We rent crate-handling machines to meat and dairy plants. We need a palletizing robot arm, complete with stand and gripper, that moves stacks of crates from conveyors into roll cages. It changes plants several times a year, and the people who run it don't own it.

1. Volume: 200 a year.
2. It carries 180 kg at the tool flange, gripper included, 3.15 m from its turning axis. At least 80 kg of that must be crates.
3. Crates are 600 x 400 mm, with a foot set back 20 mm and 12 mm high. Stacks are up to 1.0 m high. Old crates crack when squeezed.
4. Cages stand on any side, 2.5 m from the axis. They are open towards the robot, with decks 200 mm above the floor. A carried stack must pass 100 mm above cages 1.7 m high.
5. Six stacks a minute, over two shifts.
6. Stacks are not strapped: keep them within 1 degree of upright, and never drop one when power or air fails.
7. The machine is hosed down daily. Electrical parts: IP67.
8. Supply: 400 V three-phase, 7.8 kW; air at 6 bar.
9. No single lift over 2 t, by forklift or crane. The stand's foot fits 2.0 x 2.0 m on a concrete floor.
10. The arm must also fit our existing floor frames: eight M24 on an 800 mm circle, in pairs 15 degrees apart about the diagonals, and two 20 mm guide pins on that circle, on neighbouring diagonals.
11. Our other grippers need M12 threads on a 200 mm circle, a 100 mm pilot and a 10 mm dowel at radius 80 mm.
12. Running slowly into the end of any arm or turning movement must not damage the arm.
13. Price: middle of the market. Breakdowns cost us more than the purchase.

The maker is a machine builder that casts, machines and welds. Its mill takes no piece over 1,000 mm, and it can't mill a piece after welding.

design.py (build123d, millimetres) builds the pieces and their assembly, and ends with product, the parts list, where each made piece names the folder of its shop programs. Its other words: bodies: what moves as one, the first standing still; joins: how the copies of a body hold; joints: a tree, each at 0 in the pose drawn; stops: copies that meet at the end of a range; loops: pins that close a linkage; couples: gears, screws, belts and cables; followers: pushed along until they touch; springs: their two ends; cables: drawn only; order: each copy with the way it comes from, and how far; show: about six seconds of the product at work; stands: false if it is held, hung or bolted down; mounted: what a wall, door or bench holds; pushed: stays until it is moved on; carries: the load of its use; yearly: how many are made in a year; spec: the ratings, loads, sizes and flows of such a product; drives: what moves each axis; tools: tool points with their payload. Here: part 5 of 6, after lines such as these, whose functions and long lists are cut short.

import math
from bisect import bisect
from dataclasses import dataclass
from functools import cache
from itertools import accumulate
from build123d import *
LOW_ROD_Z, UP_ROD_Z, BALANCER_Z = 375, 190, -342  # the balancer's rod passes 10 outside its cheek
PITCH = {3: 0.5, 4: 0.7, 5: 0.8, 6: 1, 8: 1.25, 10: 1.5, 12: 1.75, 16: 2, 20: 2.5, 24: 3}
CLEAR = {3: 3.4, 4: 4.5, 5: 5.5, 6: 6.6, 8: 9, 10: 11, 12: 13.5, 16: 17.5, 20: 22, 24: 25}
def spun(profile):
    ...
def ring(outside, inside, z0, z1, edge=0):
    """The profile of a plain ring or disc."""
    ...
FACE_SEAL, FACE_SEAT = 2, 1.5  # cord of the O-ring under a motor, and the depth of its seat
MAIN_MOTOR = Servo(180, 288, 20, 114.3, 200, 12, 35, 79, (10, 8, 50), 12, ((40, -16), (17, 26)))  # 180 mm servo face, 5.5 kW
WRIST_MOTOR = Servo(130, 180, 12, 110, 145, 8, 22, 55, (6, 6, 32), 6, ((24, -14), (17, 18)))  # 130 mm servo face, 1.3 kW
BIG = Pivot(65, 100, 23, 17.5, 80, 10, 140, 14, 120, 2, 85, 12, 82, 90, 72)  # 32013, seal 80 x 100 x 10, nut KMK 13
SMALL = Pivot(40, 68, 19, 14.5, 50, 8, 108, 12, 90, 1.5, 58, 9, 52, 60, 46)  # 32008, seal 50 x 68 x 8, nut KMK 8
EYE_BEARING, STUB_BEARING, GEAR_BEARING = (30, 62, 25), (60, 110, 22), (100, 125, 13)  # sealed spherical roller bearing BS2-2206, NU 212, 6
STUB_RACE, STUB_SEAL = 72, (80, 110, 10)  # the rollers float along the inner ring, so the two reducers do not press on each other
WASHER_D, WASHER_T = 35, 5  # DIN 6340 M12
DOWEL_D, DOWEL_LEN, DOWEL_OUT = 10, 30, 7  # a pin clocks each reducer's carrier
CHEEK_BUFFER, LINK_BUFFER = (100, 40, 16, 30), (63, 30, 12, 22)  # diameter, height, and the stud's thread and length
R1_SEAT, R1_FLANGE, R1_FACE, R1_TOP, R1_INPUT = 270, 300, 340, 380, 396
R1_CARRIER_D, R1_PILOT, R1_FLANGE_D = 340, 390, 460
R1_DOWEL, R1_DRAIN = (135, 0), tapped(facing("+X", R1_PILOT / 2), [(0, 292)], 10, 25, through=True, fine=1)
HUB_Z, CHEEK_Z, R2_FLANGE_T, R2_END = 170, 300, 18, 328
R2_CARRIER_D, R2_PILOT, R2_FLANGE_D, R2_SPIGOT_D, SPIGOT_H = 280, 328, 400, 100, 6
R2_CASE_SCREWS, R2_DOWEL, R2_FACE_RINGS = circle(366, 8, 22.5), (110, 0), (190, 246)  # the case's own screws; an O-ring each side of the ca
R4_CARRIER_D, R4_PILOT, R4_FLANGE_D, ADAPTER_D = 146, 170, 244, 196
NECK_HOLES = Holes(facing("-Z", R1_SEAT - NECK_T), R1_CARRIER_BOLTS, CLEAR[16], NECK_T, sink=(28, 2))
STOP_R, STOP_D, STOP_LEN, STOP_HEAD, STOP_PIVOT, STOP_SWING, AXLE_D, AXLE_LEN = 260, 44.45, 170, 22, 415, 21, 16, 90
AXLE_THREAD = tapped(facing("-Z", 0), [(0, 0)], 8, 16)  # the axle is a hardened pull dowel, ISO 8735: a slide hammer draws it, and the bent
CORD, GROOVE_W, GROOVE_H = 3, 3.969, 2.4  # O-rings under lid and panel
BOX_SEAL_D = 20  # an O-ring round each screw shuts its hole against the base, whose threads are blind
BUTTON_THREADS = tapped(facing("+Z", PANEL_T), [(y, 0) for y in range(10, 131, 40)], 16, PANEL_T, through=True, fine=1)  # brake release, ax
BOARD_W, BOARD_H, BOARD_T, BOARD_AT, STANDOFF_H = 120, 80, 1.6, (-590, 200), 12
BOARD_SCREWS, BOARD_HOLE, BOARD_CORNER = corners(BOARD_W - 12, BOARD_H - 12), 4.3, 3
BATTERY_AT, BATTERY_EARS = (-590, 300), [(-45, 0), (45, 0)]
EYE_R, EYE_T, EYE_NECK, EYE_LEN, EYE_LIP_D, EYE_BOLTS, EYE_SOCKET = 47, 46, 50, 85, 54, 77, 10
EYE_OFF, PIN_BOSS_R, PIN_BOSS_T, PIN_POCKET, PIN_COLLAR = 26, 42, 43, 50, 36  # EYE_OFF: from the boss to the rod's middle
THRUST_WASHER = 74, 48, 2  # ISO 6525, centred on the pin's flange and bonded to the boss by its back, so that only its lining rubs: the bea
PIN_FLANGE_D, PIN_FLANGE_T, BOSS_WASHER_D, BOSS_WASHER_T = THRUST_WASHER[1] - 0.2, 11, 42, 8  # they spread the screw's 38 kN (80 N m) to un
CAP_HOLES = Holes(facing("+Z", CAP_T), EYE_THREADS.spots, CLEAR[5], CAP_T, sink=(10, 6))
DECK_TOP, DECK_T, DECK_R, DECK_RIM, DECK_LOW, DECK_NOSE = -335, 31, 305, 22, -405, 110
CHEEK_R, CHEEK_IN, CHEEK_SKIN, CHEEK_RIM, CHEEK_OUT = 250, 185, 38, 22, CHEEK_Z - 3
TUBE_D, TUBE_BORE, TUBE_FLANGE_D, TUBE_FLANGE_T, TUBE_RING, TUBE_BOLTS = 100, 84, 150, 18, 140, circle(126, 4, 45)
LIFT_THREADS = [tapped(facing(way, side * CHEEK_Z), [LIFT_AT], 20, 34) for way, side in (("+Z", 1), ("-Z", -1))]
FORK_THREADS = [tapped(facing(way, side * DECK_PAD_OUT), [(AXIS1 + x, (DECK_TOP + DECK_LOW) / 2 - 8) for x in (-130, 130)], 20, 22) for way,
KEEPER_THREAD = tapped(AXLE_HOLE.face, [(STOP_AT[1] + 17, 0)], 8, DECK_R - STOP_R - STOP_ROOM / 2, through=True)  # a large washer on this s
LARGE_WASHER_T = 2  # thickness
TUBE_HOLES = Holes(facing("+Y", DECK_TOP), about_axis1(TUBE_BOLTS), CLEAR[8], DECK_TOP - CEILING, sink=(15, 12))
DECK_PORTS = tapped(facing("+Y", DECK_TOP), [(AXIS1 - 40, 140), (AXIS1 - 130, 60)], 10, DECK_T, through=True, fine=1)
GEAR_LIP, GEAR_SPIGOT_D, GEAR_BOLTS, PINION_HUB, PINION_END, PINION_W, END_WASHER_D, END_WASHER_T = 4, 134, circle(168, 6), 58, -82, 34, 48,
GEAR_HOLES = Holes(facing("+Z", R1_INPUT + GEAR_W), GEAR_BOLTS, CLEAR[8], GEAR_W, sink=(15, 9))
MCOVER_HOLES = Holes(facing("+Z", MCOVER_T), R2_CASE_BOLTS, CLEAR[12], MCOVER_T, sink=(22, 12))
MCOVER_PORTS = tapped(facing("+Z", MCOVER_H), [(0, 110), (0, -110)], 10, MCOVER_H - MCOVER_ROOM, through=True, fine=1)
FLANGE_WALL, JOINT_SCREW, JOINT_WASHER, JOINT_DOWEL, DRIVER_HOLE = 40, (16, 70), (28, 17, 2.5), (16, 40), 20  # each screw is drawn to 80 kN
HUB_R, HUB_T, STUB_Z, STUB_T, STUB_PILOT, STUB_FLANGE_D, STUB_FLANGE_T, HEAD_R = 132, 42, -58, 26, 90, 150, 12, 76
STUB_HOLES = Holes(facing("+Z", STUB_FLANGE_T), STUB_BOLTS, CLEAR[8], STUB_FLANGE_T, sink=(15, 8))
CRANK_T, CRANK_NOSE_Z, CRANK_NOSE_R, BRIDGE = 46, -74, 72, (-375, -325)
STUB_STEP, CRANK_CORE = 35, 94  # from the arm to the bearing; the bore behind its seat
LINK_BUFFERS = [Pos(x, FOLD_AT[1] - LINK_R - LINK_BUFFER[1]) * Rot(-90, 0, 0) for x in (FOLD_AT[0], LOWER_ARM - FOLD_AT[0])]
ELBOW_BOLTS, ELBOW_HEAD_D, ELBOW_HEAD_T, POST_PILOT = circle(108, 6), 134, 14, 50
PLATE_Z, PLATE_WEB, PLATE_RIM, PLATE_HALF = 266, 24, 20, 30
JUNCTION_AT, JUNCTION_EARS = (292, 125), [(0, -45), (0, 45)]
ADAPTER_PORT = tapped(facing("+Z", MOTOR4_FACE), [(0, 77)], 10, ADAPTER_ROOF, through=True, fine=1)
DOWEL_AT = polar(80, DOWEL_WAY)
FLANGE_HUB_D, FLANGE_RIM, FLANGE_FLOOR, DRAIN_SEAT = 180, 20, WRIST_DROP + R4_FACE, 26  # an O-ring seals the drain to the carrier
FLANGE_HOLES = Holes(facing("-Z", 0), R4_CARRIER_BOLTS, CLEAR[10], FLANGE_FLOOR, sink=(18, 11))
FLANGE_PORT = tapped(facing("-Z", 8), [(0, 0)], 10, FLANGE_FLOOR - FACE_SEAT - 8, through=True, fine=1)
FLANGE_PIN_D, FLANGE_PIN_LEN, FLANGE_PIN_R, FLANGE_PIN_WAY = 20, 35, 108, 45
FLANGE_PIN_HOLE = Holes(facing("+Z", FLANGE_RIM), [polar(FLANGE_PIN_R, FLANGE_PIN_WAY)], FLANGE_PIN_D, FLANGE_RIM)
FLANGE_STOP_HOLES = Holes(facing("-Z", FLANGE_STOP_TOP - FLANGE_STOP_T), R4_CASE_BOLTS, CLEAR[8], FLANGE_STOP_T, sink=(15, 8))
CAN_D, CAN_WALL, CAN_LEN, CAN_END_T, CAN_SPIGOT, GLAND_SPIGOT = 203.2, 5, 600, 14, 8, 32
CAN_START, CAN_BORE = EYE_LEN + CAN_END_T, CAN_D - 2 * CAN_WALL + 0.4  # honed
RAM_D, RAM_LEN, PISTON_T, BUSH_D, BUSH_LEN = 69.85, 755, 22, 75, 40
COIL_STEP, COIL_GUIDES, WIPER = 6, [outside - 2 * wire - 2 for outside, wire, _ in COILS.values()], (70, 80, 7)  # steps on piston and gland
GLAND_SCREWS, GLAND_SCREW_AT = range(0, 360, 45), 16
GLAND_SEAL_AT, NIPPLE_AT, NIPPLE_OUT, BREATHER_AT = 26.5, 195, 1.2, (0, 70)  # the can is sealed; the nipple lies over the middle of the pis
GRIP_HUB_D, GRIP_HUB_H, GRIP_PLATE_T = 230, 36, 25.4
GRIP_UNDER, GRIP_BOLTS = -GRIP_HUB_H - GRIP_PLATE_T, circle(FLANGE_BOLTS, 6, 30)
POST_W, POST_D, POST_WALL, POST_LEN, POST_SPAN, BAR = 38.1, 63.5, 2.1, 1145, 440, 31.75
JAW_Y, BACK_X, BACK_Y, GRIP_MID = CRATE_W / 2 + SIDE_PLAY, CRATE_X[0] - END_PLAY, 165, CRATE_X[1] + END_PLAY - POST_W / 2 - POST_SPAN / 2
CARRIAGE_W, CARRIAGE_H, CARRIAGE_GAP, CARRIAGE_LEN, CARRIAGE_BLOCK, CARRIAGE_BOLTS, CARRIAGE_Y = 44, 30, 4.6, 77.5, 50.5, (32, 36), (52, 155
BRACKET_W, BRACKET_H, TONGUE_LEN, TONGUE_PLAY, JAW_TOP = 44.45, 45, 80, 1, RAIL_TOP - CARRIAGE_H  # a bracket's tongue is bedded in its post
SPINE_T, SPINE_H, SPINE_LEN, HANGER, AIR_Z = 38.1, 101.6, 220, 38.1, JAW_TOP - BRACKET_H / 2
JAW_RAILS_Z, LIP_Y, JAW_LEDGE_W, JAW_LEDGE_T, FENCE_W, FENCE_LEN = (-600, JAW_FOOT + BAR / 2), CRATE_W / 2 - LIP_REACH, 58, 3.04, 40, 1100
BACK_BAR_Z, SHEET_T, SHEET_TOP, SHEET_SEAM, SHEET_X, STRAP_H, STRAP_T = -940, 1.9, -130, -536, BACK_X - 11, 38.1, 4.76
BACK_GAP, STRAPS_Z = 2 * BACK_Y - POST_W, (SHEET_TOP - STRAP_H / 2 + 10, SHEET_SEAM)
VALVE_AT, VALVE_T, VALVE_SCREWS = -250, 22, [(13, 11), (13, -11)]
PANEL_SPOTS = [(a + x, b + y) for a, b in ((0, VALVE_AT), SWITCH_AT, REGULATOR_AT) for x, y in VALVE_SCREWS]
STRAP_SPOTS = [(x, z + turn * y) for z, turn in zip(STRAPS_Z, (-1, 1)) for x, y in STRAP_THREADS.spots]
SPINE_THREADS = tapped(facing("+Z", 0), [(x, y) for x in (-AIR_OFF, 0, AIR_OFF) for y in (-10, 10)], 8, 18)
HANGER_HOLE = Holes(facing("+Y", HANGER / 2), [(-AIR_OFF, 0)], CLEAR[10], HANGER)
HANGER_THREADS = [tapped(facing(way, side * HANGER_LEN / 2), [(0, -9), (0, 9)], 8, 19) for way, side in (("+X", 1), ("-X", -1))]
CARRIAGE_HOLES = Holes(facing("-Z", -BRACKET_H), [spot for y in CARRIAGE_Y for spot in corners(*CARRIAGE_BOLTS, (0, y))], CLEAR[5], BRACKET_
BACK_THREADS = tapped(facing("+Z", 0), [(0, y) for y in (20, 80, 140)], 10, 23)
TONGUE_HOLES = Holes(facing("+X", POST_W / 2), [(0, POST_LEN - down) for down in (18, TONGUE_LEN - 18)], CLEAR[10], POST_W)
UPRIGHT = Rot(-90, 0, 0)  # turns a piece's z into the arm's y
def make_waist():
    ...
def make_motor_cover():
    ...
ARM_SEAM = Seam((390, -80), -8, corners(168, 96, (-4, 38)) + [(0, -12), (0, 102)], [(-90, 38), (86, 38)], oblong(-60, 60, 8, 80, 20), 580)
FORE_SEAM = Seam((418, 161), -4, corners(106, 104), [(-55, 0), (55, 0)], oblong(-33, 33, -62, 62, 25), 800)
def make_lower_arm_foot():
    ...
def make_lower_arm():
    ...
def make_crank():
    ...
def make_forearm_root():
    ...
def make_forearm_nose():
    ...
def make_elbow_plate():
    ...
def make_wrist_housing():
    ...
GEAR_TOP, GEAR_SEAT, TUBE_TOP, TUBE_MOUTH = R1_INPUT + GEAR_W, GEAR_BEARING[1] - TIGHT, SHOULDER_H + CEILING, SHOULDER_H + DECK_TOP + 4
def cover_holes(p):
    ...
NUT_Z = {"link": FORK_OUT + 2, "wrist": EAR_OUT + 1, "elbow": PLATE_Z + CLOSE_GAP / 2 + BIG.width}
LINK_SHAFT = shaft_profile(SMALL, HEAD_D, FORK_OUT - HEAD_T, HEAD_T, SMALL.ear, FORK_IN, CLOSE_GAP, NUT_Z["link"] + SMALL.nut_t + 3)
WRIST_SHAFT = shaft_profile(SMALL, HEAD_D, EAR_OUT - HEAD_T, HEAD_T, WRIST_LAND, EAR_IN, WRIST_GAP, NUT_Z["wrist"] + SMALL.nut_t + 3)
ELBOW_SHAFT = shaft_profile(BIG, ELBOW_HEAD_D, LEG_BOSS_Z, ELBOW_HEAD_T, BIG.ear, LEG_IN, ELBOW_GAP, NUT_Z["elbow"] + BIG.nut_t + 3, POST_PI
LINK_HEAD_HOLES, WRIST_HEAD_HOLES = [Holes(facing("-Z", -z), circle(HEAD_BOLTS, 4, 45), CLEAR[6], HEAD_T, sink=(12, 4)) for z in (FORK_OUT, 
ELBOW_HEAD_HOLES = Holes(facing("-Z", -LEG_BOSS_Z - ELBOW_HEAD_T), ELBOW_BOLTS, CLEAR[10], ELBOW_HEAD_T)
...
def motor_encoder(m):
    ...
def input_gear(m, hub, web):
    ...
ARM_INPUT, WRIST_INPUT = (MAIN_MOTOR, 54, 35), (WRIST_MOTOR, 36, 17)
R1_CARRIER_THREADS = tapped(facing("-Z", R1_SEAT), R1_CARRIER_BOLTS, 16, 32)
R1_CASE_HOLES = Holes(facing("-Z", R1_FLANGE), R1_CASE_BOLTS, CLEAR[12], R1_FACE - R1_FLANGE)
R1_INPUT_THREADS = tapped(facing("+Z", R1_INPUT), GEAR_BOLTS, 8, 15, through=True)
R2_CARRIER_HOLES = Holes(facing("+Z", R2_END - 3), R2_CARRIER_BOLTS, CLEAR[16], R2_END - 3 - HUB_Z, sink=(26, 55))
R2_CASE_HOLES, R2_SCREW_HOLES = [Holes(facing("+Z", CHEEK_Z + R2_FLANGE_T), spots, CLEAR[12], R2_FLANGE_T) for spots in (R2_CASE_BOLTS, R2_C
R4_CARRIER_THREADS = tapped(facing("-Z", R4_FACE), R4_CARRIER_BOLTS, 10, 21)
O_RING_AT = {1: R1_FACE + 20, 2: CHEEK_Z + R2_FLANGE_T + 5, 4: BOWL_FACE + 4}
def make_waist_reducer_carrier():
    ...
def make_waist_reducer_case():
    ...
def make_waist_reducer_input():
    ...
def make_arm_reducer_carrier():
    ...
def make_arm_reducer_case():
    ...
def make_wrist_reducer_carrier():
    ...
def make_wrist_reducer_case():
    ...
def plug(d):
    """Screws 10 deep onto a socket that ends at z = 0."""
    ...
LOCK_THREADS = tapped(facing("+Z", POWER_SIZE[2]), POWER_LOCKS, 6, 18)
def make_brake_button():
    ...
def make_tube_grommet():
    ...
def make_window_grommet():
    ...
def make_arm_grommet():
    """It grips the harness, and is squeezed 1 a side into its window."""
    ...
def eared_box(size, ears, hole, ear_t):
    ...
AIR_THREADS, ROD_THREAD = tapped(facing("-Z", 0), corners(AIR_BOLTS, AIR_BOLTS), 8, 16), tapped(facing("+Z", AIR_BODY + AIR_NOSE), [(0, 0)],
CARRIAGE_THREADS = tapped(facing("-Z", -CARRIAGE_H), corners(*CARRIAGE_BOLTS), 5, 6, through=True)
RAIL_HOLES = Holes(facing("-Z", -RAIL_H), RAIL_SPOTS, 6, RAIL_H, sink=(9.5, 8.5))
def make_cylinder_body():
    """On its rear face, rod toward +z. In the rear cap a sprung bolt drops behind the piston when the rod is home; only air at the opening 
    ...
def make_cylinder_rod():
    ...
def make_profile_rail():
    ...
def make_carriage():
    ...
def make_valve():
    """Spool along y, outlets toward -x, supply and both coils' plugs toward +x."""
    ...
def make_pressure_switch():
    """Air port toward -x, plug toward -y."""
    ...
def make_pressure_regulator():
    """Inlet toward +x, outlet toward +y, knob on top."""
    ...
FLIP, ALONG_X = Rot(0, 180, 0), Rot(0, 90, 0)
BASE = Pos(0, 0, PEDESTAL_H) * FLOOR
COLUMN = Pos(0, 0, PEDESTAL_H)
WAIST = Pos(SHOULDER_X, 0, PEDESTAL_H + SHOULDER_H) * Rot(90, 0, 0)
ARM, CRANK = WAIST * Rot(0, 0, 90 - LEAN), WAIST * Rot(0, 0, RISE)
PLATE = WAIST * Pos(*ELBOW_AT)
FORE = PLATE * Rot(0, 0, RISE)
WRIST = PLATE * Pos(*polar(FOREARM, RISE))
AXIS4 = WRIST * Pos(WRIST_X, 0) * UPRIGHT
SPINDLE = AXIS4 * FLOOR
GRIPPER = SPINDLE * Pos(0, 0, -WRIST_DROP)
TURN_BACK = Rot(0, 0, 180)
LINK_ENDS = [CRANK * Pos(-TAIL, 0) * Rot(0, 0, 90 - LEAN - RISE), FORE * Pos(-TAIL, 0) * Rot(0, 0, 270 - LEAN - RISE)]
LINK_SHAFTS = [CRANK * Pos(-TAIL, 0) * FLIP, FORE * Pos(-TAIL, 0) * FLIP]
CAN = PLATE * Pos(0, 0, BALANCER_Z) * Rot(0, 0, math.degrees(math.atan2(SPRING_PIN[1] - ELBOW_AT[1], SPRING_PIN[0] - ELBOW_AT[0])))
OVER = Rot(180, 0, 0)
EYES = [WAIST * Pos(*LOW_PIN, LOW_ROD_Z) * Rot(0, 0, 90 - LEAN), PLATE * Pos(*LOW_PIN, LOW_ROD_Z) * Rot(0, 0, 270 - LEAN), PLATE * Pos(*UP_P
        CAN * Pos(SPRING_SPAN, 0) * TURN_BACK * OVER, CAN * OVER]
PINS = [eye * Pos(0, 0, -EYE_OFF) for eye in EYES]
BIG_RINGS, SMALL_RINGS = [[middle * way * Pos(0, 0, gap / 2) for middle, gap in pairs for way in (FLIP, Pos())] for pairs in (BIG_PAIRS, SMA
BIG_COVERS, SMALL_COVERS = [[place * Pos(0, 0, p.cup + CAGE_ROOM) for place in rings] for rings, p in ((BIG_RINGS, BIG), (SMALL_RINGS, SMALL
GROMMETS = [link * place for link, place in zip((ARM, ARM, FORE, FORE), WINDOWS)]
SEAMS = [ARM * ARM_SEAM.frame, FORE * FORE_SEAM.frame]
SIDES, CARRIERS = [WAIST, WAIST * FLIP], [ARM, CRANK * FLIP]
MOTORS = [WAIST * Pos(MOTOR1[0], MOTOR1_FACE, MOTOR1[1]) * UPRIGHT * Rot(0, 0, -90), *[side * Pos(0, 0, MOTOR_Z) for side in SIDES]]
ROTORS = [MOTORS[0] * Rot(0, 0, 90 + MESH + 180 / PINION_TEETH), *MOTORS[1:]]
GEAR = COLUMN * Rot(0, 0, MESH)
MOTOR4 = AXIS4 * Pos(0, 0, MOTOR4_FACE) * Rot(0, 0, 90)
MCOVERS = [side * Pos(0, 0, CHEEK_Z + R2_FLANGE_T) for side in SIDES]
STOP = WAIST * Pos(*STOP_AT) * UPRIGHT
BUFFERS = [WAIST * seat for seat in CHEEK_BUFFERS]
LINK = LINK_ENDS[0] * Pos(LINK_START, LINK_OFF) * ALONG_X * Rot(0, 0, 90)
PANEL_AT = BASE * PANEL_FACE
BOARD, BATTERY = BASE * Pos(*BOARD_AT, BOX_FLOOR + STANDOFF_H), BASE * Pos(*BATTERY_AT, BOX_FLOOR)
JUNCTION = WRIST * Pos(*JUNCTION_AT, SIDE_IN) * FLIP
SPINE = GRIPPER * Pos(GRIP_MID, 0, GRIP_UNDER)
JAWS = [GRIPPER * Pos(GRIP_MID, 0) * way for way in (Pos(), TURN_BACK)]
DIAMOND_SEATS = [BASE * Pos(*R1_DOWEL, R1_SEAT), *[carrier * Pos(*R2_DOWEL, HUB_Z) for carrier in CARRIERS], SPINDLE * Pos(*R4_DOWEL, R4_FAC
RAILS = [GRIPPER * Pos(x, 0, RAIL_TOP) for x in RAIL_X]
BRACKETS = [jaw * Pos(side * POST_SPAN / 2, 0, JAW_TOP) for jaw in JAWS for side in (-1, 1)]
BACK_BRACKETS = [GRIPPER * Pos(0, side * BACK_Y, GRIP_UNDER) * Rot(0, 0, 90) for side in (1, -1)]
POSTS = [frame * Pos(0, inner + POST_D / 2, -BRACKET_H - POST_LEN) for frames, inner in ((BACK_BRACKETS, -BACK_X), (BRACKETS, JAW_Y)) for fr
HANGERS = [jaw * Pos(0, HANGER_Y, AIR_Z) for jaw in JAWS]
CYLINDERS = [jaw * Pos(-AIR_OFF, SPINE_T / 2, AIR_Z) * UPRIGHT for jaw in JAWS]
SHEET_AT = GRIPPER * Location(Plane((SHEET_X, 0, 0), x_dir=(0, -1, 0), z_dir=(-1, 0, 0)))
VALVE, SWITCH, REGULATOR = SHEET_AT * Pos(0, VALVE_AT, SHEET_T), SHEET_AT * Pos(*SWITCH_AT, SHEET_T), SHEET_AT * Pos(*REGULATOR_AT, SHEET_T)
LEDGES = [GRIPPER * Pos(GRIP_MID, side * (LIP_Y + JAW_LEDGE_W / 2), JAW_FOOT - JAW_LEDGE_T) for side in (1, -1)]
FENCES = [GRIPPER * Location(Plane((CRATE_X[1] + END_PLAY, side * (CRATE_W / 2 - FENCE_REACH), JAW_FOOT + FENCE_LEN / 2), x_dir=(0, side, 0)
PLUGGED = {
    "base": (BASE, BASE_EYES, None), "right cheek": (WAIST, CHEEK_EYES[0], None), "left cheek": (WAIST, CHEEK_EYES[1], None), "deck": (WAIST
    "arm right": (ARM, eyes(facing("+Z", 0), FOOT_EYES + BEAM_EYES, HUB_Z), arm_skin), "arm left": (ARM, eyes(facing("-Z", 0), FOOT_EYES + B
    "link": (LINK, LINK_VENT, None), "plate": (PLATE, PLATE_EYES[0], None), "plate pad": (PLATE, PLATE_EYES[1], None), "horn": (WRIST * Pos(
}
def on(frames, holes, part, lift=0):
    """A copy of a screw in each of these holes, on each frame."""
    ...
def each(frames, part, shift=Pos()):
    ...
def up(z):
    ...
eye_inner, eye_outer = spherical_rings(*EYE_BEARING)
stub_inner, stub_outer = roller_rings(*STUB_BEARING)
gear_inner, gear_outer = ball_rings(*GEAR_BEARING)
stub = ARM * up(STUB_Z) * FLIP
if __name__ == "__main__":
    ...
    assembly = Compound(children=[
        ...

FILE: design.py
        *on([PANEL_AT], BUTTON_THREADS, make_brake_button()),  # Brake button
        BOARD * make_encoder_board(),  # Encoder board-1
        *each([BOARD * Pos(*spot) for spot in BOARD_SCREWS], spun(ring(8, 4.2, -STANDOFF_H, 0))),  # Board spacer
        *each([BOARD * Pos(*spot, BOARD_T) for spot in BOARD_SCREWS], cap_screw(4, 20)),  # Board screw
        BATTERY * eared_box((70, 56, 30), BATTERY_EARS, CLEAR[4], 4),  # Battery pack-1
        *each([BATTERY * Pos(*spot, 4) for spot in BATTERY_EARS], cap_screw(4, 10)),  # Battery screw

        BASE * make_waist_reducer_carrier(),  # Waist reducer carrier-1
        COLUMN * make_waist_reducer_case(),  # Waist reducer case-1
        GEAR * make_waist_reducer_input(),  # Waist reducer input-1
        COLUMN * up(O_RING_AT[1]) * o_ring(R1_PILOT),  # Waist O-ring-1
        BASE * up(R1_SEAT) * lip_seal(TUBE_D, 120, 12),  # Tube seal-1
        *on([BASE], NECK_HOLES, cap_screw(16, 60)),  # Neck bolt
        *on([COLUMN], R1_CASE_HOLES, cap_screw(12, 60)),  # Ring bolt
        GEAR * make_centre_gear(),  # Centre gear-1
        *on([GEAR], GEAR_HOLES, cap_screw(8, 35)),  # Gear screw
        *each([COLUMN * up(GEAR_TOP - k * GEAR_BEARING[2]) for k in (2, 1)], gear_inner),  # Gear bearing inner
        *each([COLUMN * up(GEAR_TOP - k * GEAR_BEARING[2]) for k in (2, 1)], gear_outer),  # Gear bearing outer
        COLUMN * make_cable_tube(),  # Cable tube-1
        COLUMN * up(TUBE_MOUTH) * make_tube_grommet(),  # Tube grommet-1
        COLUMN * up(TUBE_TOP) * flat_ring(TUBE_RING + FACE_SEAL),  # Tube O-ring-1
        *on([WAIST], TUBE_HOLES, cap_screw(8, 30)),  # Tube screw
        WAIST * make_waist(),  # Waist-1
        *each(SIDES, make_window_grommet(), up(CHEEK_OUT)),  # Window grommet

        *each([WAIST * seat for holes in LIFT_THREADS + FORK_THREADS for seat in holes.seats()], make_lift_plug()),  # Lift plug
        STOP * make_stop_pin(),  # Stop pin-1
        STOP * Pos(STOP_R + 0.5 - DECK_R, 0) * ALONG_X * make_stop_axle(),  # Stop axle-1
        *on([WAIST], KEEPER_THREAD, make_large_washer_washer()),  # Keeper washer
        *on([WAIST], KEEPER_THREAD, cap_screw(8, 20), LARGE_WASHER_T),  # Keeper screw
        *each(BUFFERS, buffer(*CHEEK_BUFFER)),  # Buffer
        ROTORS[0] * make_pinion(),  # Pinion-1
        ROTORS[0] * up(PINION_END - END_WASHER_T) * make_pinion_washer(),  # Pinion washer-1
        ROTORS[0] * up(PINION_END - END_WASHER_T) * FLIP * cap_screw(12, 35),  # Pinion screw-1
        *each(MOTORS, face_ring(MAIN_MOTOR)),  # Main motor O-ring
        *each(MOTORS, motor_frame(MAIN_MOTOR)),  # Main motor frame
        *each(MOTORS, motor_stator(MAIN_MOTOR)),  # Main motor stator
        *each(MOTORS, motor_brake(MAIN_MOTOR)),  # Main motor brake
        *each(MOTORS, motor_encoder(MAIN_MOTOR)),  # Main motor encoder
        *each([motor * up(z) for motor in MOTORS for z in motor_bearings(MAIN_MOTOR)], motor_bearing(MAIN_MOTOR)),  # Main motor bearing
        *each(ROTORS, motor_rotor(MAIN_MOTOR)),  # Main motor rotor
        *each(ROTORS, motor_key(MAIN_MOTOR)),  # Main motor key
        *on(MOTORS, motor_holes(MAIN_MOTOR), cap_screw(12, 35)),  # Motor screw
        *each(MOTORS, plug(40), motor_sockets(MAIN_MOTOR)[0]),  # Motor plug
        MOTOR4 * motor_sockets(WRIST_MOTOR)[0] * plug(24),  # Wrist motor plug-1
        *each([motor * motor_sockets(MAIN_MOTOR)[1] for motor in MOTORS] + [MOTOR4 * motor_sockets(WRIST_MOTOR)[1]], plug(17)),  # Encoder plug

        *each(CARRIERS, make_arm_reducer_carrier()),  # Arm reducer carrier
        *each(SIDES, make_arm_reducer_case()),  # Arm reducer case
        *on(SIDES, R2_SCREW_HOLES, cap_screw(12, 40)),  # Case screw
        *each(CARRIERS, flat_ring(R2_FACE_RINGS[0], CORD, GROOVE_H), up(HUB_Z) * FLIP),  # Inner face O-ring
        *each(CARRIERS, flat_ring(R2_FACE_RINGS[1], CORD, GROOVE_H), up(HUB_Z) * FLIP),  # Outer face O-ring
        *each(ROTORS[1:], input_gear(*ARM_INPUT)),  # Arm reducer input
        *each(ROTORS[1:], cap_screw(12, 60), up(-MAIN_MOTOR.reach - ARM_INPUT[2]) * FLIP),  # Input screw
        *each(SIDES, o_ring(R2_PILOT), up(O_RING_AT[2])),  # Cover O-ring
        *on(CARRIERS, R2_CARRIER_HOLES, cap_screw(16, 130)),  # Carrier bolt
        *each(MCOVERS, make_motor_cover()),  # Motor cover
        *on(MCOVERS, MCOVER_HOLES, cap_screw(12, 55)),  # Cover bolt
        *on([WAIST], DECK_PORTS, make_grease_plug()),  # Grease plug
        *on(MCOVERS, MCOVER_PORTS, make_grease_plug()),  # Grease plug
        *on([AXIS4], ADAPTER_PORT, make_grease_plug()),  # Grease plug
        *on([GRIPPER], FLANGE_PORT, make_grease_plug()),  # Grease plug
        *on([COLUMN], R1_DRAIN, make_grease_plug()),  # Grease plug

        ARM * make_lower_arm_foot(),  # Lower arm foot-1
        ARM * make_lower_arm(),  # Lower arm-1
        *on(SEAMS[:1], ARM_SEAM.clearance, cap_screw(*JOINT_SCREW), JOINT_WASHER[2]),  # Arm screw
        *on(SEAMS[1:], FORE_SEAM.clearance, cap_screw(*JOINT_SCREW), JOINT_WASHER[2]),  # Arm screw
        *each([frame * seat for frame, seam in zip(SEAMS, (ARM_SEAM, FORE_SEAM)) for seat in seam.clearance.seats()], spun(ring(*JOINT_WASHER[:2], 0, JOINT_WASHER[2]))),  # Arm washer
        *each([frame * seam.pin_seat(0) for frame, seam in zip(SEAMS, (ARM_SEAM, FORE_SEAM))], dowel(*JOINT_DOWEL), up(-JOINT_DOWEL[1] / 2)),  # Arm dowel
        *each([frame * seam.pin_seat(1) for frame, seam in zip(SEAMS, (ARM_SEAM, FORE_SEAM))], diamond_pin(*JOINT_DOWEL, JOINT_DOWEL[1] / 2)),  # Arm diamond pin
        *each([ARM * seat for seat in LINK_BUFFERS], buffer(*LINK_BUFFER)),  # Link buffer
        *each(GROMMETS, make_arm_grommet()),  # Arm grommet
        stub * make_crank_stub(),  # Crank stub-1
        *on([stub], STUB_HOLES, cap_screw(8, 20)),  # Stub screw
        stub * up(STUB_STEP) * stub_inner,  # Stub bearing inner-1
        stub * up(STUB_STEP) * stub_outer,  # Stub bearing outer-1
        CRANK * up(STUB_Z - STUB_STEP) * circlip(),  # Stub circlip-1
        CRANK * up(CRANK_NOSE_Z - 1) * FLIP * lip_seal(*STUB_SEAL),  # Stub seal-1
        CRANK * make_crank(),  # Crank-1
        LINK * make_rear_link(),  # Rear link-1
        *each([LINK_ENDS[0], LINK_ENDS[1] * OVER], make_link_eye()),  # Link eye
        *each(LINK_SHAFTS, make_link_shaft()),  # Link shaft
        *each(LINK_SHAFTS, make_link_sleeve()),  # Link sleeve
        *each(LINK_SHAFTS, make_link_spacer()),  # Link spacer
        WRIST * FLIP * make_wrist_shaft(),  # Wrist shaft-1
        WRIST * FLIP * make_wrist_sleeve(),  # Wrist sleeve-1
        WRIST * make_wrist_spacer(),  # Wrist spacer-1
        *on(LINK_SHAFTS, LINK_HEAD_HOLES, button_screw(6, 16)),  # Shaft screw
        *on([WRIST * FLIP], WRIST_HEAD_HOLES, button_screw(6, 16)),  # Shaft screw
        *each([shaft * up(NUT_Z["link"]) for shaft in LINK_SHAFTS] + [WRIST * FLIP * up(NUT_Z["wrist"])], ring_nut(SMALL)),  # Pivot nut
        *each(SMALL_RINGS, taper_cup(SMALL)),  # Pivot bearing outer
        *each(SMALL_RINGS, taper_cone(SMALL)),  # Pivot bearing inner
        *each(SMALL_COVERS, make_pivot_seal_cover()),  # Pivot seal cover
        *each(SMALL_COVERS, lip_seal(SMALL.land, SMALL.outside, SMALL.seal_w), up(SMALL.cover_t) * FLIP),  # Pivot seal
        *on(SMALL_COVERS, cover_holes(SMALL), cap_screw(6, 16)),  # Pivot cover screw

        FORE * make_forearm_root(),  # Forearm root-1
        FORE * make_forearm_nose(),  # Forearm nose-1
        FORE * make_elbow_shaft(),  # Elbow shaft-1
        FORE * make_elbow_sleeve(),  # Elbow sleeve-1
        FORE * make_elbow_spacer(),  # Elbow spacer-1
        FORE * up(PLATE_Z) * make_plate_spacer(),  # Plate spacer-1
        FORE * up(NUT_Z["elbow"]) * ring_nut(BIG),  # Elbow nut-1
        FORE * up(BALANCER_Z + EYE_OFF) * FLIP * make_balancer_post(),  # Balancer post-1
        *on([FORE], ELBOW_HEAD_HOLES, cap_screw(10, 50), ELBOW_HEAD_T),  # Elbow screw
        *each(BIG_RINGS, taper_cup(BIG)),  # Elbow bearing outer
        *each(BIG_RINGS, taper_cone(BIG)),  # Elbow bearing inner
        *each(BIG_COVERS[:3], make_elbow_seal_cover()),  # Elbow seal cover
        *each(BIG_COVERS[:3], lip_seal(BIG.land, BIG.outside, BIG.seal_w), up(BIG.cover_t) * FLIP),  # Elbow seal
        BIG_COVERS[3] * make_plate_cap(),  # Plate cap-1
        *on(BIG_COVERS, cover_holes(BIG), cap_screw(6, 16)),  # Elbow cover screw
        PLATE * make_elbow_plate(),  # Elbow plate-1

        EYES[0] * Pos(ROD_START, 0) * ALONG_X * make_lower_rod(),  # Lower rod-1
        EYES[2] * Pos(ROD_START, 0) * ALONG_X * make_upper_rod(),  # Upper rod-1
        *each(EYES, make_rod_eye()),  # Rod eye
        *each(EYES, eye_inner),  # Eye bearing inner
        *each(EYES, eye_outer),  # Eye bearing outer
        *each(PINS, spun(ring(*THRUST_WASHER[:2], 0, THRUST_WASHER[2]))),  # Thrust washer
        *each(EYES, make_rod_cap(), up(EYE_T / 2)),  # Rod cap
        *on([eye * up(EYE_T / 2) for eye in EYES], CAP_HOLES, cap_screw(5, 16)),  # Cap screw
        *each(PINS[:5], make_rod_pin()),  # Rod pin
        *each(EYES, spun(ring(WASHER_D, 13, 0, WASHER_T)), up(EYE_BEARING[2] / 2)),  # Pin washer
        *each(EYES, cap_screw(12, 25), up(EYE_BEARING[2] / 2 + WASHER_T)),  # Pin screw
        *each(PINS[:5], make_boss_washer(), up(-PIN_BOSS_T) * FLIP),  # Boss washer
        *each(PINS[:5], cap_screw(12, 30), up(-PIN_BOSS_T - BOSS_WASHER_T) * FLIP),  # Boss screw

        CAN * ALONG_X * make_balancer_head(),  # Balancer head-1
        CAN * ALONG_X * up(CAN_START) * make_balancer_tube(),  # Balancer tube-1
        CAN * ALONG_X * up(CAN_END) * make_balancer_gland(),  # Balancer gland-1
        CAN * ALONG_X * up(CAN_END + BUSH_END - BUSH_LEN) * spun(ring(BUSH_D, 70, 0, BUSH_LEN, 0.5)),  # Balancer bush-1
        CAN * ALONG_X * up(CAN_END + CAN_END_T - WIPER[2]) * lip_seal(RAM_D, *WIPER[1:]),  # Balancer wiper-1
        *on([CAN * ALONG_X * up(CAN_START) * Rot(0, 0, turn) for turn in GLAND_SCREWS], CAN_HOLE, cap_screw(10, 20)),  # Gland screw
        CAN * ALONG_X * up(CAN_END - GLAND_SEAL_AT) * o_ring(CAN_BORE),  # Gland O-ring-1
        *on([CAN * ALONG_X], BREATHER_THREAD, make_breather()),  # Breather
        *on([CAN * ALONG_X * up(CAN_START)], NIPPLE_THREAD, make_grease_nipple_nipple(), NIPPLE_OUT),  # Grease nipple
        CAN * ALONG_X * up(RAM_START) * make_balancer_rod(),  # Balancer rod-1
        CAN * ALONG_X * up(RAM_START) * make_balancer_piston(),  # Balancer piston-1
        CAN * ALONG_X * up(RAM_START + RIDER_AT) * make_guide_ring(),  # Guide ring-1
        CAN * ALONG_X * up(RAM_START - PISTON_T) * FLIP * cap_screw(20, 50),  # Piston screw-1
        CAN * ALONG_X * up(COIL_FITS["Outer"][0]) * make_outer_spring(),  # Outer spring-1
        CAN * ALONG_X * up(COIL_FITS["Middle"][0]) * make_middle_spring(),  # Middle spring-1
        CAN * ALONG_X * up(COIL_FITS["Inner"][0]) * make_inner_spring(),  # Inner spring-1

        WRIST * make_wrist_housing(),  # Wrist housing-1
        AXIS4 * make_wrist_adapter(),  # Wrist adapter-1
        AXIS4 * make_wrist_reducer_case(),  # Wrist reducer case-1
        SPINDLE * make_wrist_reducer_carrier(),  # Wrist reducer carrier-1
        MOTOR4 * input_gear(*WRIST_INPUT),  # Wrist reducer input-1
        MOTOR4 * up(-WRIST_MOTOR.reach - WRIST_INPUT[2]) * FLIP * cap_screw(6, 30),  # Wrist input screw-1
        AXIS4 * up(O_RING_AT[4]) * o_ring(R4_PILOT),  # Wrist O-ring-1
        AXIS4 * make_flange_stop(),  # Flange stop-1
        *on([AXIS4], FLANGE_STOP_HOLES, cap_screw(8, 45)),  # Bowl screw
        MOTOR4 * face_ring(WRIST_MOTOR),  # Wrist motor O-ring-1
        MOTOR4 * motor_frame(WRIST_MOTOR),  # Wrist motor frame-1
        MOTOR4 * motor_stator(WRIST_MOTOR),  # Wrist motor stator-1
        MOTOR4 * motor_brake(WRIST_MOTOR),  # Wrist motor brake-1
        MOTOR4 * motor_encoder(WRIST_MOTOR),  # Wrist motor encoder-1
        *each([MOTOR4 * up(z) for z in motor_bearings(WRIST_MOTOR)], motor_bearing(WRIST_MOTOR)),  # Wrist motor bearing
        MOTOR4 * motor_rotor(WRIST_MOTOR),  # Wrist motor rotor-1
        MOTOR4 * motor_key(WRIST_MOTOR),  # Wrist motor key-1
        *on([MOTOR4], motor_holes(WRIST_MOTOR), cap_screw(8, 25)),  # Wrist motor screw
        JUNCTION * eared_box((64, 64, 36), JUNCTION_EARS, CLEAR[8], 5),  # Junction box-1
        *each([JUNCTION * Pos(*spot, 5) for spot in JUNCTION_EARS], cap_screw(8, 30)),  # Junction screw
        GRIPPER * make_tool_flange(),  # Tool flange-1
        GRIPPER * Pos(*FLANGE_PIN_HOLE.spots[0], 0.5) * dowel(FLANGE_PIN_D, FLANGE_PIN_LEN),  # Flange pin-1
        GRIPPER * up(FLANGE_FLOOR) * flat_ring(DRAIN_SEAT - FACE_SEAL),  # Drain O-ring-1
        *on([GRIPPER], FLANGE_HOLES, cap_screw(10, 30)),  # Flange screw

        GRIPPER * make_gripper_hub(),  # Gripper hub-1
        GRIPPER * Pos(*DOWEL_AT, -GRIP_HUB_H - 20) * dowel(DOWEL_D, DOWEL_LEN),  # Dowel-1
        *each(DIAMOND_SEATS, diamond_pin(DOWEL_D, DOWEL_LEN, DOWEL_OUT)),  # Diamond pin
        GRIPPER * up(GRIP_UNDER) * make_gripper_plate(),  # Gripper plate-1
        *each([GRIPPER * Pos(*spot, GRIP_UNDER) for spot in GRIP_BOLTS], cap_screw(12, 80), FLIP),  # Gripper bolt
        *each(RAILS, make_profile_rail()),  # Profile rail
        *on(RAILS, RAIL_HOLES, cap_screw(5, 20)),  # Rail screw
        *each([frame * Pos(0, y, CARRIAGE_H) for frame in BRACKETS for y in CARRIAGE_Y], make_carriage()),  # Carriage
        *each(BRACKETS, make_jaw_bracket()),  # Jaw bracket
        *on(BRACKETS, CARRIAGE_HOLES, cap_screw(5, 50)),  # Carriage screw
        *each(BACK_BRACKETS, make_back_bracket()),  # Back bracket
        *on(BACK_BRACKETS, BACK_THREADS, cap_screw(10, 45), GRIP_PLATE_T),  # Bracket screw
        *each(POSTS, make_gripper_post()),  # Gripper post
        *on(POSTS, TONGUE_HOLES, cap_screw(10, 55)),  # Post bolt
        *each([post * seat for post in POSTS for seat in TONGUE_HOLES.seats(-POST_W)], lock_nut(10, 16, 8.4, 11.4), FLIP),  # Post nut
        GRIPPER * Pos(SHEET_X - 8, -BACK_GAP / 2, BACK_BAR_Z - BAR / 2) * UPRIGHT * make_back_bar(),  # Back bar-1
        *each([SHEET_AT * Pos(0, z, -STRAP_T) * way for z, way in zip(STRAPS_Z, (TURN_BACK, Pos()))], make_back_strap()),  # Back strap
        SHEET_AT * make_back_sheet(),  # Back sheet-1
        SHEET_AT * make_valve_panel(),  # Valve panel-1
        *each([SHEET_AT * Pos(*spot, SHEET_T) for spot in STRAP_SPOTS], button_screw(5, 8)),  # Strap screw
        VALVE * make_valve(),  # Valve-1
        SWITCH * make_pressure_switch(),  # Pressure switch-1
        REGULATOR * make_pressure_regulator(),  # Pressure regulator-1
        *each([SHEET_AT * Pos(*spot) for spot in PANEL_SPOTS], button_screw(4, 30), FLIP),  # Valve screw
        *each([SHEET_AT * Pos(*spot, SHEET_T + VALVE_T) for spot in PANEL_SPOTS], lock_nut(4, 7, 3.2, 5)),  # Valve nut
        SPINE * make_gripper_spine(),  # Gripper spine-1
        *on([SPINE], SPINE_THREADS, cap_screw(8, 40), GRIP_PLATE_T),  # Spine screw
        *each(CYLINDERS, make_cylinder_body()),  # Cylinder body
        *each(CYLINDERS, make_cylinder_rod()),  # Cylinder rod
        *on(CYLINDERS, AIR_THREADS, cap_screw(8, 50), SPINE_T),  # Cylinder screw
        *each(HANGERS, make_jaw_hanger()),  # Jaw hanger
        *each([hanger * seat for hanger in HANGERS for holes in HANGER_THREADS[::-1] for seat in holes.seats(BRACKET_W)], cap_screw(8, 60)),  # Hanger screw
        *on(HANGERS, HANGER_HOLE, cap_screw(10, 50)),  # Rod screw
        *each([jaw * Pos(-JAW_RAIL_LEN / 2, JAW_Y + BAR / 2, z) for jaw in JAWS for z in JAW_RAILS_Z], make_jaw_rail(), ALONG_X),  # Jaw rail
        *each(LEDGES, make_jaw_ledge()),  # Jaw ledge
        *each(FENCES, make_jaw_fence()),  # Jaw fence
    ])


# ---------------------------------------------------------------- the product
WHITE, STAINLESS, STEEL = "#f4f2ee paint", "brushed stainless steel", "ground steel"
S304, S355, C45, CRMO, A356, IRON, DUCTILE, ALU = "stainless steel 304", "structural steel S355", "steel C45", "alloy steel 42CrMo4", "aluminium A356", "cast iron", "ductile iron", "aluminium 6061-T6"
# The foundry delivers A356 as T6, and 42CrMo4 comes tempered
MADE = {
    (S304, STAINLESS): ["Foot plate", "Pedestal wall", "Pedestal rib", "Top plate", "Seat pad", "Pedestal skirt", "Connector panel", "Gripper post", "Back bar", "Back strap", "Back sheet", "Valve panel", "Jaw rail", "Jaw ledge", "Jaw fence"],
    (IRON, WHITE): ["Base", "Connector box", "Motor cover"],
    (IRON, "cast iron"): ["Balancer piston"],
    (DUCTILE, WHITE): ["Waist", "Crank"],
    (A356, WHITE): ["Lower arm foot", "Lower arm", "Forearm root", "Forearm nose", "Elbow plate", "Wrist housing"],
    (S355, WHITE): ["Box lid", "Rear link", "Lower rod", "Upper rod", "Balancer head", "Balancer tube", "Balancer gland"],
    (S355, "chrome"): ["Balancer rod"],
    ("cast steel", WHITE): ["Link eye", "Rod eye"],
    (ALU, WHITE): ["Rod cap", "Plate cap", "Elbow seal cover", "Pivot seal cover"],
    (ALU, "anodised aluminium"): ["Gripper hub", "Gripper plate", "Gripper spine", "Jaw bracket", "Back bracket", "Jaw hanger"],
    (CRMO, WHITE): ["Link shaft", "Wrist shaft", "Elbow shaft", "Balancer post"],
    (CRMO, "blackened steel"): ["Link sleeve", "Wrist sleeve", "Elbow sleeve", "Rod pin", "Crank stub", "Stop pin", "Boss washer"],
    (C45, "blackened steel"): ["Cable tube", "Pinion washer", "Elbow spacer", "Wrist spacer", "Plate spacer", "Link spacer"],
    (C45, "nickel"): ["Wrist adapter", "Tool flange"],
    (CRMO, "nickel"): ["Flange stop"],
    (CRMO, STEEL): ["Centre gear", "Pinion"],
    ("spring steel", "black paint"): ["Outer spring", "Middle spring", "Inner spring"],
    ("FR4", "green"): ["Encoder board"],
    (S304, "stainless steel"): ["Seat shim"],
}

# Socket screws are of class 12.9, the base bolts of 10.9, those of skirts, panel and gripper frame of A2-70; all are torqued, with a medium threadlocker.
# Carrier bolts and plugs go in with thread sealant, and screws through the panel with a sealing washer
SCREWS = {
    "ISO7380": {"Skirt screw": "M5x10", "Lid screw": "M6x12", "Panel screw": "M6x16", "Shaft screw": "M6x16", "Strap screw": "M5x8", "Valve screw": "M4x30"},
    "ISO4762": {"Box screw": "M12x40", "Keeper screw": "M8x20", "Board screw": "M4x20", "Battery screw": "M4x10", "Neck bolt": "M16x60", "Ring bolt": "M12x60", "Gear screw": "M8x35", "Tube screw": "M8x30", "Pinion screw": "M12x35", "Motor screw": "M12x35",
                "Input screw": "M12x60", "Carrier bolt": "M16x130", "Cover bolt": "M12x55", "Stub screw": "M8x20", "Pivot cover screw": "M6x16", "Elbow screw": "M10x50", "Elbow cover screw": "M6x16", "Cap screw": "M5x16",
                "Pin screw": "M12x25", "Gland screw": "M10x20", "Piston screw": "M20x50", "Wrist input screw": "M6x30", "Bowl screw": "M8x45", "Wrist motor screw": "M8x25", "Junction screw": "M8x30", "Flange screw": "M10x30",
                "Gripper bolt": "M12x80", "Earth screw": "M5x8", "Spine screw": "M8x40", "Cylinder screw": "M8x50", "Socket screw": "M4x10", "Hood screw": "M6x25", "Case screw": "M12x40", "Arm screw": "M16x70", "Boss screw": "M12x30",
                "Rail screw": "M5x20", "Carriage screw": "M5x50", "Bracket screw": "M10x45", "Post bolt": "M10x55", "Hanger screw": "M8x60", "Rod screw": "M10x50"},
    "ISO10511": {"Valve nut": "M4", "Post nut": "M10"},
    "ISO2338": {"Dowel": "10x30", "Guide pin": "20x50", "Flange pin": "20x35", "Arm dowel": "16x40"},
}
PAINTED_OVER = ["Lid screw", "Shaft screw", "Motor screw", "Cover bolt", "Cap screw", "Elbow cover screw", "Pivot cover screw", "Gland screw", "Ring bolt", "Keeper screw"]
RUSTLESS = ["Skirt screw", "Panel screw", "Socket screw", "Hood screw", "Gripper bolt", "Spine screw", "Cylinder screw", "Bracket screw", "Post bolt", "Post nut", "Hanger screw", "Rod screw", "Strap screw", "Valve screw", "Valve nut"]


def thread(male, d, pitch, start, end):
    return {"male": male, "d": d, "pitch": pitch, "from": list(start), "to": list(end)}


def threads(*groups):
    return [thread(False, holes.d, holes.pitch, p, p - holes.out * holes.tap) for holes in groups for p in holes.mouths]


def bought(name, material, finish, grams, *listed):
    return {"bought": name, "material": material, "finish": finish, "grams": grams, **({"threads": list(listed)} if listed else {})}


def servo(title, name, m, grams):
    sockets = [thread(True, d, PLUG_PITCH[d], place.position, (place * up(-12)).position) for place, (d, _) in zip(motor_sockets(m), m.sockets)]
    return {f"{title} frame": bought(name, "aluminium", WHITE, grams[0], *sockets), f"{title} stator": bought(name, "laminations and copper", "copper", grams[1]), f"{title} rotor": bought(name, "steel and magnets", STEEL, grams[2], *threads(shaft_thread(m))),
            f"{title} brake": bought(name, "steel", "blackened steel", grams[3]), f"{title} encoder": bought(name, "plastic and glass", "black plastic", grams[4]), f"{title} bearing": bought(name, "bearing steel 100Cr6", STEEL, grams[5])}


def bearing(title, name, inner, outer):
    return {f"{title} inner": bought(name, "bearing steel 100Cr6", STEEL, inner), f"{title} outer": bought(name, "bearing steel 100Cr6", STEEL, outer)}


# The main bearings of reducer 1 are the slewing bearing of axis 1: no unit with a lower tilting rating may take its place
WAIST_REDUCER = "cycloidal reducer, hollow, size 320C, 35.4 to 1, 3136 N m, with main bearings for an allowable tilting moment of 20.58 kN m, 39.2 kN m momentary, and 29.4 kN of thrust"
ARM_REDUCER = "cycloidal reducer, size 450E, 171 to 1, 4410 N m, with main bearings"
WRIST_REDUCER, CYLINDER = "cycloidal reducer, size 80E, 81 to 1, 784 N m, with main bearings", "end-lock air cylinder 63 x 50, inside thread M10, magnetic piston, reed switches IP67, 1750 N pull at 6 bar, spring lock that holds 2000 N with the rod in"
GUIDE = "profile rail and carriage 20, standard, 17.8 kN, sealed, corrosion-proof, food-grade grease"
PIECES = {
    **{name: {"folder": name.lower().replace(" ", "_"), "material": material, "finish": finish} for (material, finish), names in MADE.items() for name in names},
    **{name: {"bought": f"{standard} {size}", **({"finish": WHITE} if name in PAINTED_OVER else {"material": S304, "finish": "stainless steel"} if name in RUSTLESS else {})} for standard, sizes in SCREWS.items() for name, size in sizes.items()},
    **servo("Main motor", "AC servo motor 400 V 5.5 kW, 35 N m at 1500 rpm, 100 N m peak, up to 4000 rpm, IP67, with 24 V spring brake and absolute encoder", MAIN_MOTOR, (7000, 10500, 7000, 3500, 350, 300)),
    **servo("Wrist motor", "AC servo motor 400 V 1.3 kW, 8.3 N m at 1500 rpm, 24 N m peak, up to 4500 rpm, IP67, with 24 V spring brake and absolute encoder", WRIST_MOTOR, (2300, 3000, 1800, 1000, 40, 90)),
    "Main motor key": bought("parallel key DIN 6885 A 10 x 8 x 50", C45, "steel", 30),
    "Wrist motor key": bought("parallel key DIN 6885 A 6 x 6 x 32", C45, "steel", 9),
    "Waist reducer carrier": bought(WAIST_REDUCER, "steel", STEEL, 49000, *threads(R1_CARRIER_THREADS)),
    "Waist reducer case": bought(WAIST_REDUCER, "steel", WHITE, 27000, *threads(R1_DRAIN)),
    "Waist reducer input": bought(WAIST_REDUCER, "steel", STEEL, 4500, *threads(R1_INPUT_THREADS)),
    "Arm reducer carrier": bought(ARM_REDUCER, "steel", STEEL, 46000),
    "Arm reducer case": bought(ARM_REDUCER, "steel", WHITE, 20000),
    "Arm reducer input": bought(ARM_REDUCER, "steel", STEEL, 1100),
    "Wrist reducer carrier": bought(WRIST_REDUCER, "steel", STEEL, 8000, *threads(R4_CARRIER_THREADS)),
    "Wrist reducer case": bought(WRIST_REDUCER, "steel", "#23507e paint", 5000),
    "Wrist reducer input": bought(WRIST_REDUCER, "steel", STEEL, 280),
    **bearing("Elbow bearing", "taper roller bearing 32013, 65 x 100 x 23", 420, 200),
    **bearing("Pivot bearing", "taper roller bearing 32008, 40 x 68 x 19", 181, 89),
    **bearing("Eye bearing", "sealed spherical roller bearing BS2-2206-2RS, 30 x 62 x 25, 58 kN static, greased for life", 210, 130),
    "Thrust washer": bought("plain thrust washer 48 x 74 x 2, ISO 6525, PTFE-lined bronze", "phosphor bronze", "bronze", 40),
    **bearing("Stub bearing", "cylindrical roller bearing NU 212, 60 x 110 x 22", 210, 620),
    **bearing("Gear bearing", "thin ball bearing 6820, 100 x 125 x 13", 160, 150),
    "Elbow seal": bought("rotary shaft seal 80 x 100 x 10, type A, nbr", "rubber NBR", "black rubber", 60),
    "Pivot seal": bought("rotary shaft seal 50 x 68 x 8, type A, nbr", "rubber NBR", "black rubber", 30),
    "Tube seal": bought("rotary shaft seal 100 x 120 x 12, type A, nbr", "rubber NBR", "black rubber", 90),
    "Stub circlip": bought("bore circlip DIN 472 110 x 4, groove 114 x 4.15", "spring steel", "blackened spring steel", 65),
    "Stub seal": bought("rotary shaft seal 80 x 110 x 10, type A, nbr", "rubber NBR", "black rubber", 80),
    "Balancer wiper": bought("double-lip rod wiper and seal 70 x 80 x 7, metal-cased, nbr", "rubber NBR", "black rubber", 25),
    "Gland O-ring": bought("O-ring 188 x 3, nbr", "rubber NBR", "black rubber", 5),
    "Guide ring": {**bought("piston guide tape 15 x 1.5, bronze-filled PTFE, cut to 599", "PTFE", "brown plastic", 42), "flexible": True},
    "Breather": bought("membrane breather M12 x 1.5, IP67, with sealing ring", "PA6", "light grey plastic", 3, thread(True, 12, 1.5, (0, 0, 0), (0, 0, -10))),
    "Grease nipple": bought("grease nipple M6, DIN 71412 A, straight", "zinc steel", "zinc steel", 3.1, thread(True, 6, 1, (0, 0, 0), (0, 0, -5.5))),
    "Tube O-ring": bought(f"O-ring {TUBE_RING} x {FACE_SEAL}, nbr", "rubber NBR", "black rubber", 1.7),
    "Drain O-ring": bought(f"O-ring {DRAIN_SEAT - 2 * FACE_SEAL} x {FACE_SEAL}, nbr", "rubber NBR", "black rubber", 0.3),
    **{f"{title} face O-ring": bought(f"O-ring {d - CORD} x {CORD}, nbr", "rubber NBR", "black rubber", round(d / 36)) for title, d in zip(("Inner", "Outer"), R2_FACE_RINGS)},
    **{name: bought(f"polyurethane stop buffer {d} x {high}, 90 Shore A, on a steel foot with stud M{screw}", "rubber, polyurethane", "black rubber", grams, thread(True, screw, PITCH[screw], (0, 0, 0), (0, 0, -stud)))
       for name, (d, high, screw, stud), grams in (("Buffer", CHEEK_BUFFER, 590), ("Link buffer", LINK_BUFFER, 190))},
    **{name: bought(f"O-ring {pilot - 5} x 3, nbr", "rubber NBR", "black rubber", round(pilot / 36)) for name, pilot in (("Waist O-ring", R1_PILOT), ("Cover O-ring", R2_PILOT), ("Wrist O-ring", R4_PILOT))},
    "Pivot nut": bought("self-locking ring nut KMK 8, M40 x 1.5", "steel", "zinc steel", 90, thread(False, SMALL.bore, SMALL.pitch, (0, 0, 0), (0, 0, SMALL.nut_t))),
    "Elbow nut": bought("self-locking ring nut KMK 13, M65 x 2", "steel", "zinc steel", 200, thread(False, BIG.bore, BIG.pitch, (0, 0, 0), (0, 0, BIG.nut_t))),
    "Base bolt": bought("socket cap screw ISO 4762 M24 x 130, 10.9", "steel", "zinc steel", 575, thread(True, 24, 3, (0, 0, -70), (0, 0, -130))),
    "Anchor bolt": bought("heavy-duty concrete anchor M20 with hexagon head, 170 deep", "steel", "zinc steel", 125),
    "Stop axle": bought("hardened pull dowel 16 m6 x 90, ISO 8735, inside thread M8, with air flat", "bearing steel 100Cr6", STEEL, 134, *threads(AXLE_THREAD)),
    "Diamond pin": bought("hardened diamond locating pin, head 10 x 7, shank 10 u6 x 23", "bearing steel 100Cr6", STEEL, 17),
    "Arm diamond pin": bought("hardened diamond locating pin, head 16 x 20, shank 16 u6 x 20", "bearing steel 100Cr6", STEEL, 53),
    "Keeper washer": bought("large or penny washer ISO7093 M8, 24 x 2, zinc steel", "mild steel", "zinc steel", 6.23),
    "Pin washer": bought("heavy washer DIN 6340 M12, hardened", "steel", "blackened steel", 32),
    "Arm washer": bought("hardened washer ISO 7092 M16, 17 x 28 x 2.5, 300 HV", "steel", "zinc steel", 7.6),
    **{f"{title} motor O-ring": bought(f"O-ring {round(m.pilot)} x {FACE_SEAL}, nbr", "rubber NBR", "black rubber", 1.4) for title, m in (("Main", MAIN_MOTOR), ("Wrist", WRIST_MOTOR))},
    "Box screw O-ring": bought(f"O-ring {BOX_SEAL_D - 2 * CORD} x {CORD}, epdm", "rubber EPDM", "black rubber", 0.5),
    "Lid O-ring": bought("O-ring 600 x 3, epdm", "rubber EPDM", "black rubber", 16),
    "Panel O-ring": bought("O-ring 400 x 3, epdm", "rubber EPDM", "black rubber", 11),
    "Cable transit": bought("split cable transit for ten cables, 180 x 46, IP67, with strain relief", "rubber EPDM", "black rubber", 190),
    "Floor plug": bought("taper screw plug DIN906 M10x1, steel, hexagon socket 5", "steel", "zinc steel", 3.9, thread(True, 10, 1, (0, 0, 0), (0, 0, -8))),
    "Hole plug": bought("taper screw plug DIN906 M8x1, steel, hexagon socket 4", "steel", WHITE, 2.5, thread(True, 8, 1, (0, 0, 0), (0, 0, -8))),
    "Brake button": bought("panel push button 16 mm, momentary, 3 A, IP67, with guard collar and sealing ring", S304, "stainless steel", 26, thread(True, 16, 1, (0, 0, 0), (0, 0, -15))),
    "Earth terminal": bought("insulated ring lug for an M5 earth screw, 6 mm2", "copper, tinned", "tin", 1.6),
    "Earth washer": bought("spring lock washer M5, DIN 127 B, 5.1 x 9.2 x 1.2", "spring steel", "zinc steel", 0.4),
    "Grease plug": bought("screw plug DIN908 M10x1", "steel", "blackened steel", 7, thread(True, 10, 1, (0, 0, 0), (0, 0, -8))),
    "Lift plug": bought("screw plug M20 for a lifting-eye thread", "PA6", "dark grey plastic", 9, thread(True, 20, 2.5, (0, 0, 0), (0, 0, -14))),
    "Board spacer": bought("spacer sleeve 4.2 x 8 x 12, nylon", "PA6", "white plastic", 1),
    "Balancer bush": bought("wrapped plain bush 70 x 75 x 40", "steel and PTFE", "bronze", 170),
    "Lid plug": bought("blanking grommet 50", "rubber EPDM", "black rubber", 45),
    "Tube grommet": bought("split cable grommet for a bore of 84", "rubber EPDM", "black rubber", 70),
    "Window grommet": bought("split cable entry grommet 116 x 46, two cables", "rubber EPDM", "black rubber", 90),
    "Arm grommet": bought("split cable entry grommet 80 x 48, four cables, with strain relief", "rubber EPDM", "light grey rubber", 90),
    "Power socket": bought("rectangular panel socket, size 24 B, modular: 9 poles 690 V 70 A, 3 poles 690 V 40 A, 12 poles 250 V 10 A and earth, keyed, IP67, with gasket", "aluminium", "dark grey paint", 420, *threads(LOCK_THREADS)),
    "Signal socket": bought("panel socket M24, 26 poles, 60 V 5 A, keyed, IP67, with gasket", "brass", "nickel", 70, thread(True, 24, 1.5, (0, 0, 0), (0, 0, -16)), thread(True, 24, 1.5, (0, 0, 6), (0, 0, 4 + SOCKET_H))),
    "Power plug": bought("rectangular cable plug, size 24 B, modular: 9 poles 690 V 70 A, 3 poles 690 V 40 A, 12 poles 250 V 10 A and earth, keyed, IP67, screw-locked hood with gland", "aluminium", "dark grey paint", 560),
    "Signal plug": bought("cable plug M24, 26 poles, 60 V 5 A, keyed, IP67", "brass", "dark grey paint", 120, thread(False, 24, 1.5, (0, 0, -10), (0, 0, 0))),
    **{title: bought(name, "brass", "nickel", grams, thread(False, d, PLUG_PITCH[d], (0, 0, -10), (0, 0, 0))) for title, name, d, grams in (
        ("Motor plug", "servo power plug M40, 4 poles 630 V 70 A and 2 brake poles, keyed, IP67", 40, 380), ("Wrist motor plug", "servo power plug M24, 4 poles 630 V 30 A and 2 brake poles, keyed, IP67", 24, 120), ("Encoder plug", "encoder plug M17, 12 poles, 60 V 3 A, keyed, IP67", 17, 55))},
    "Air inlet": bought("bulkhead push-in fitting M16x1.5, tube 12 to 8, with sealing ring", "brass", "nickel", 45, thread(True, 16, 1.5, (0, 0, 0), (0, 0, -16))),
    "Battery pack": bought("primary lithium battery pack 3.6 V 17 Ah, fused, with lead and plug", "plastic", "blue plastic", 150),
    "Junction box": bought("wrist junction box IP67, with air and signal couplings", "aluminium", "black paint", 350),
    "Valve": bought("pneumatic solenoid valve 5/2, G1/4, 24 V DC 3 W, two coils, IP67", "aluminium", "#5a6f96 paint", 292),
    "Pressure switch": bought("pressure switch 1 to 10 bar, G1/8, 24 V DC, normally open, IP67, set to 4.5 bar", "aluminium", "dark grey paint", 130),
    "Pressure regulator": bought("pressure regulator 0.5 to 7 bar, G1/8, with check valve for the return flow and locking knob", "aluminium", "dark grey paint", 105),
    "Cylinder body": bought(CYLINDER, "aluminium", "anodised aluminium", 1150, *threads(AIR_THREADS)),
    "Cylinder rod": bought(CYLINDER, "chromed steel C45", "chrome", 150, *threads(ROD_THREAD)),
    "Profile rail": bought(GUIDE, "bearing steel 100Cr6", "chrome", 1080),
    "Carriage": bought(GUIDE, "bearing steel 100Cr6", "chrome", 300, *threads(CARRIAGE_THREADS)),
}
for title, key, p, profile in (("Link shaft", "link", SMALL, LINK_SHAFT), ("Wrist shaft", "wrist", SMALL, WRIST_SHAFT), ("Elbow shaft", "elbow", BIG, ELBOW_SHAFT)):
    PIECES[title]["threads"] = [thread(True, p.bore, p.pitch, (0, 0, NUT_Z[key]), (0, 0, profile[-1][1]))]


def n(name, first=1, last=None):
    """Copies first to last of a piece."""
    return [f"{name}-{k}" for k in range(first, (last or first) + 1)]


def nth(name, k, count):
    """The k-th set of count copies."""
    return n(name, (k - 1) * count + 1, k * count)


def ones(*names):
    return [f"{name}-1" for name in names]


def at(frame, *point):
    return [round(v, 3) for v in (frame * Pos(*point)).position]


def way(frame, *direction):
    return [round(v, 6) for v in ((frame * Pos(*direction)).position - frame.position).normalized()]


def plugs(*names):
    """The plugs of these rows of PLUGGED."""
    owners = [name for name, (_, holes, _) in PLUGGED.items() for _ in holes.spots]
    return [f"Hole plug-{k}" for k, name in enumerate(owners, 1) if name in names]
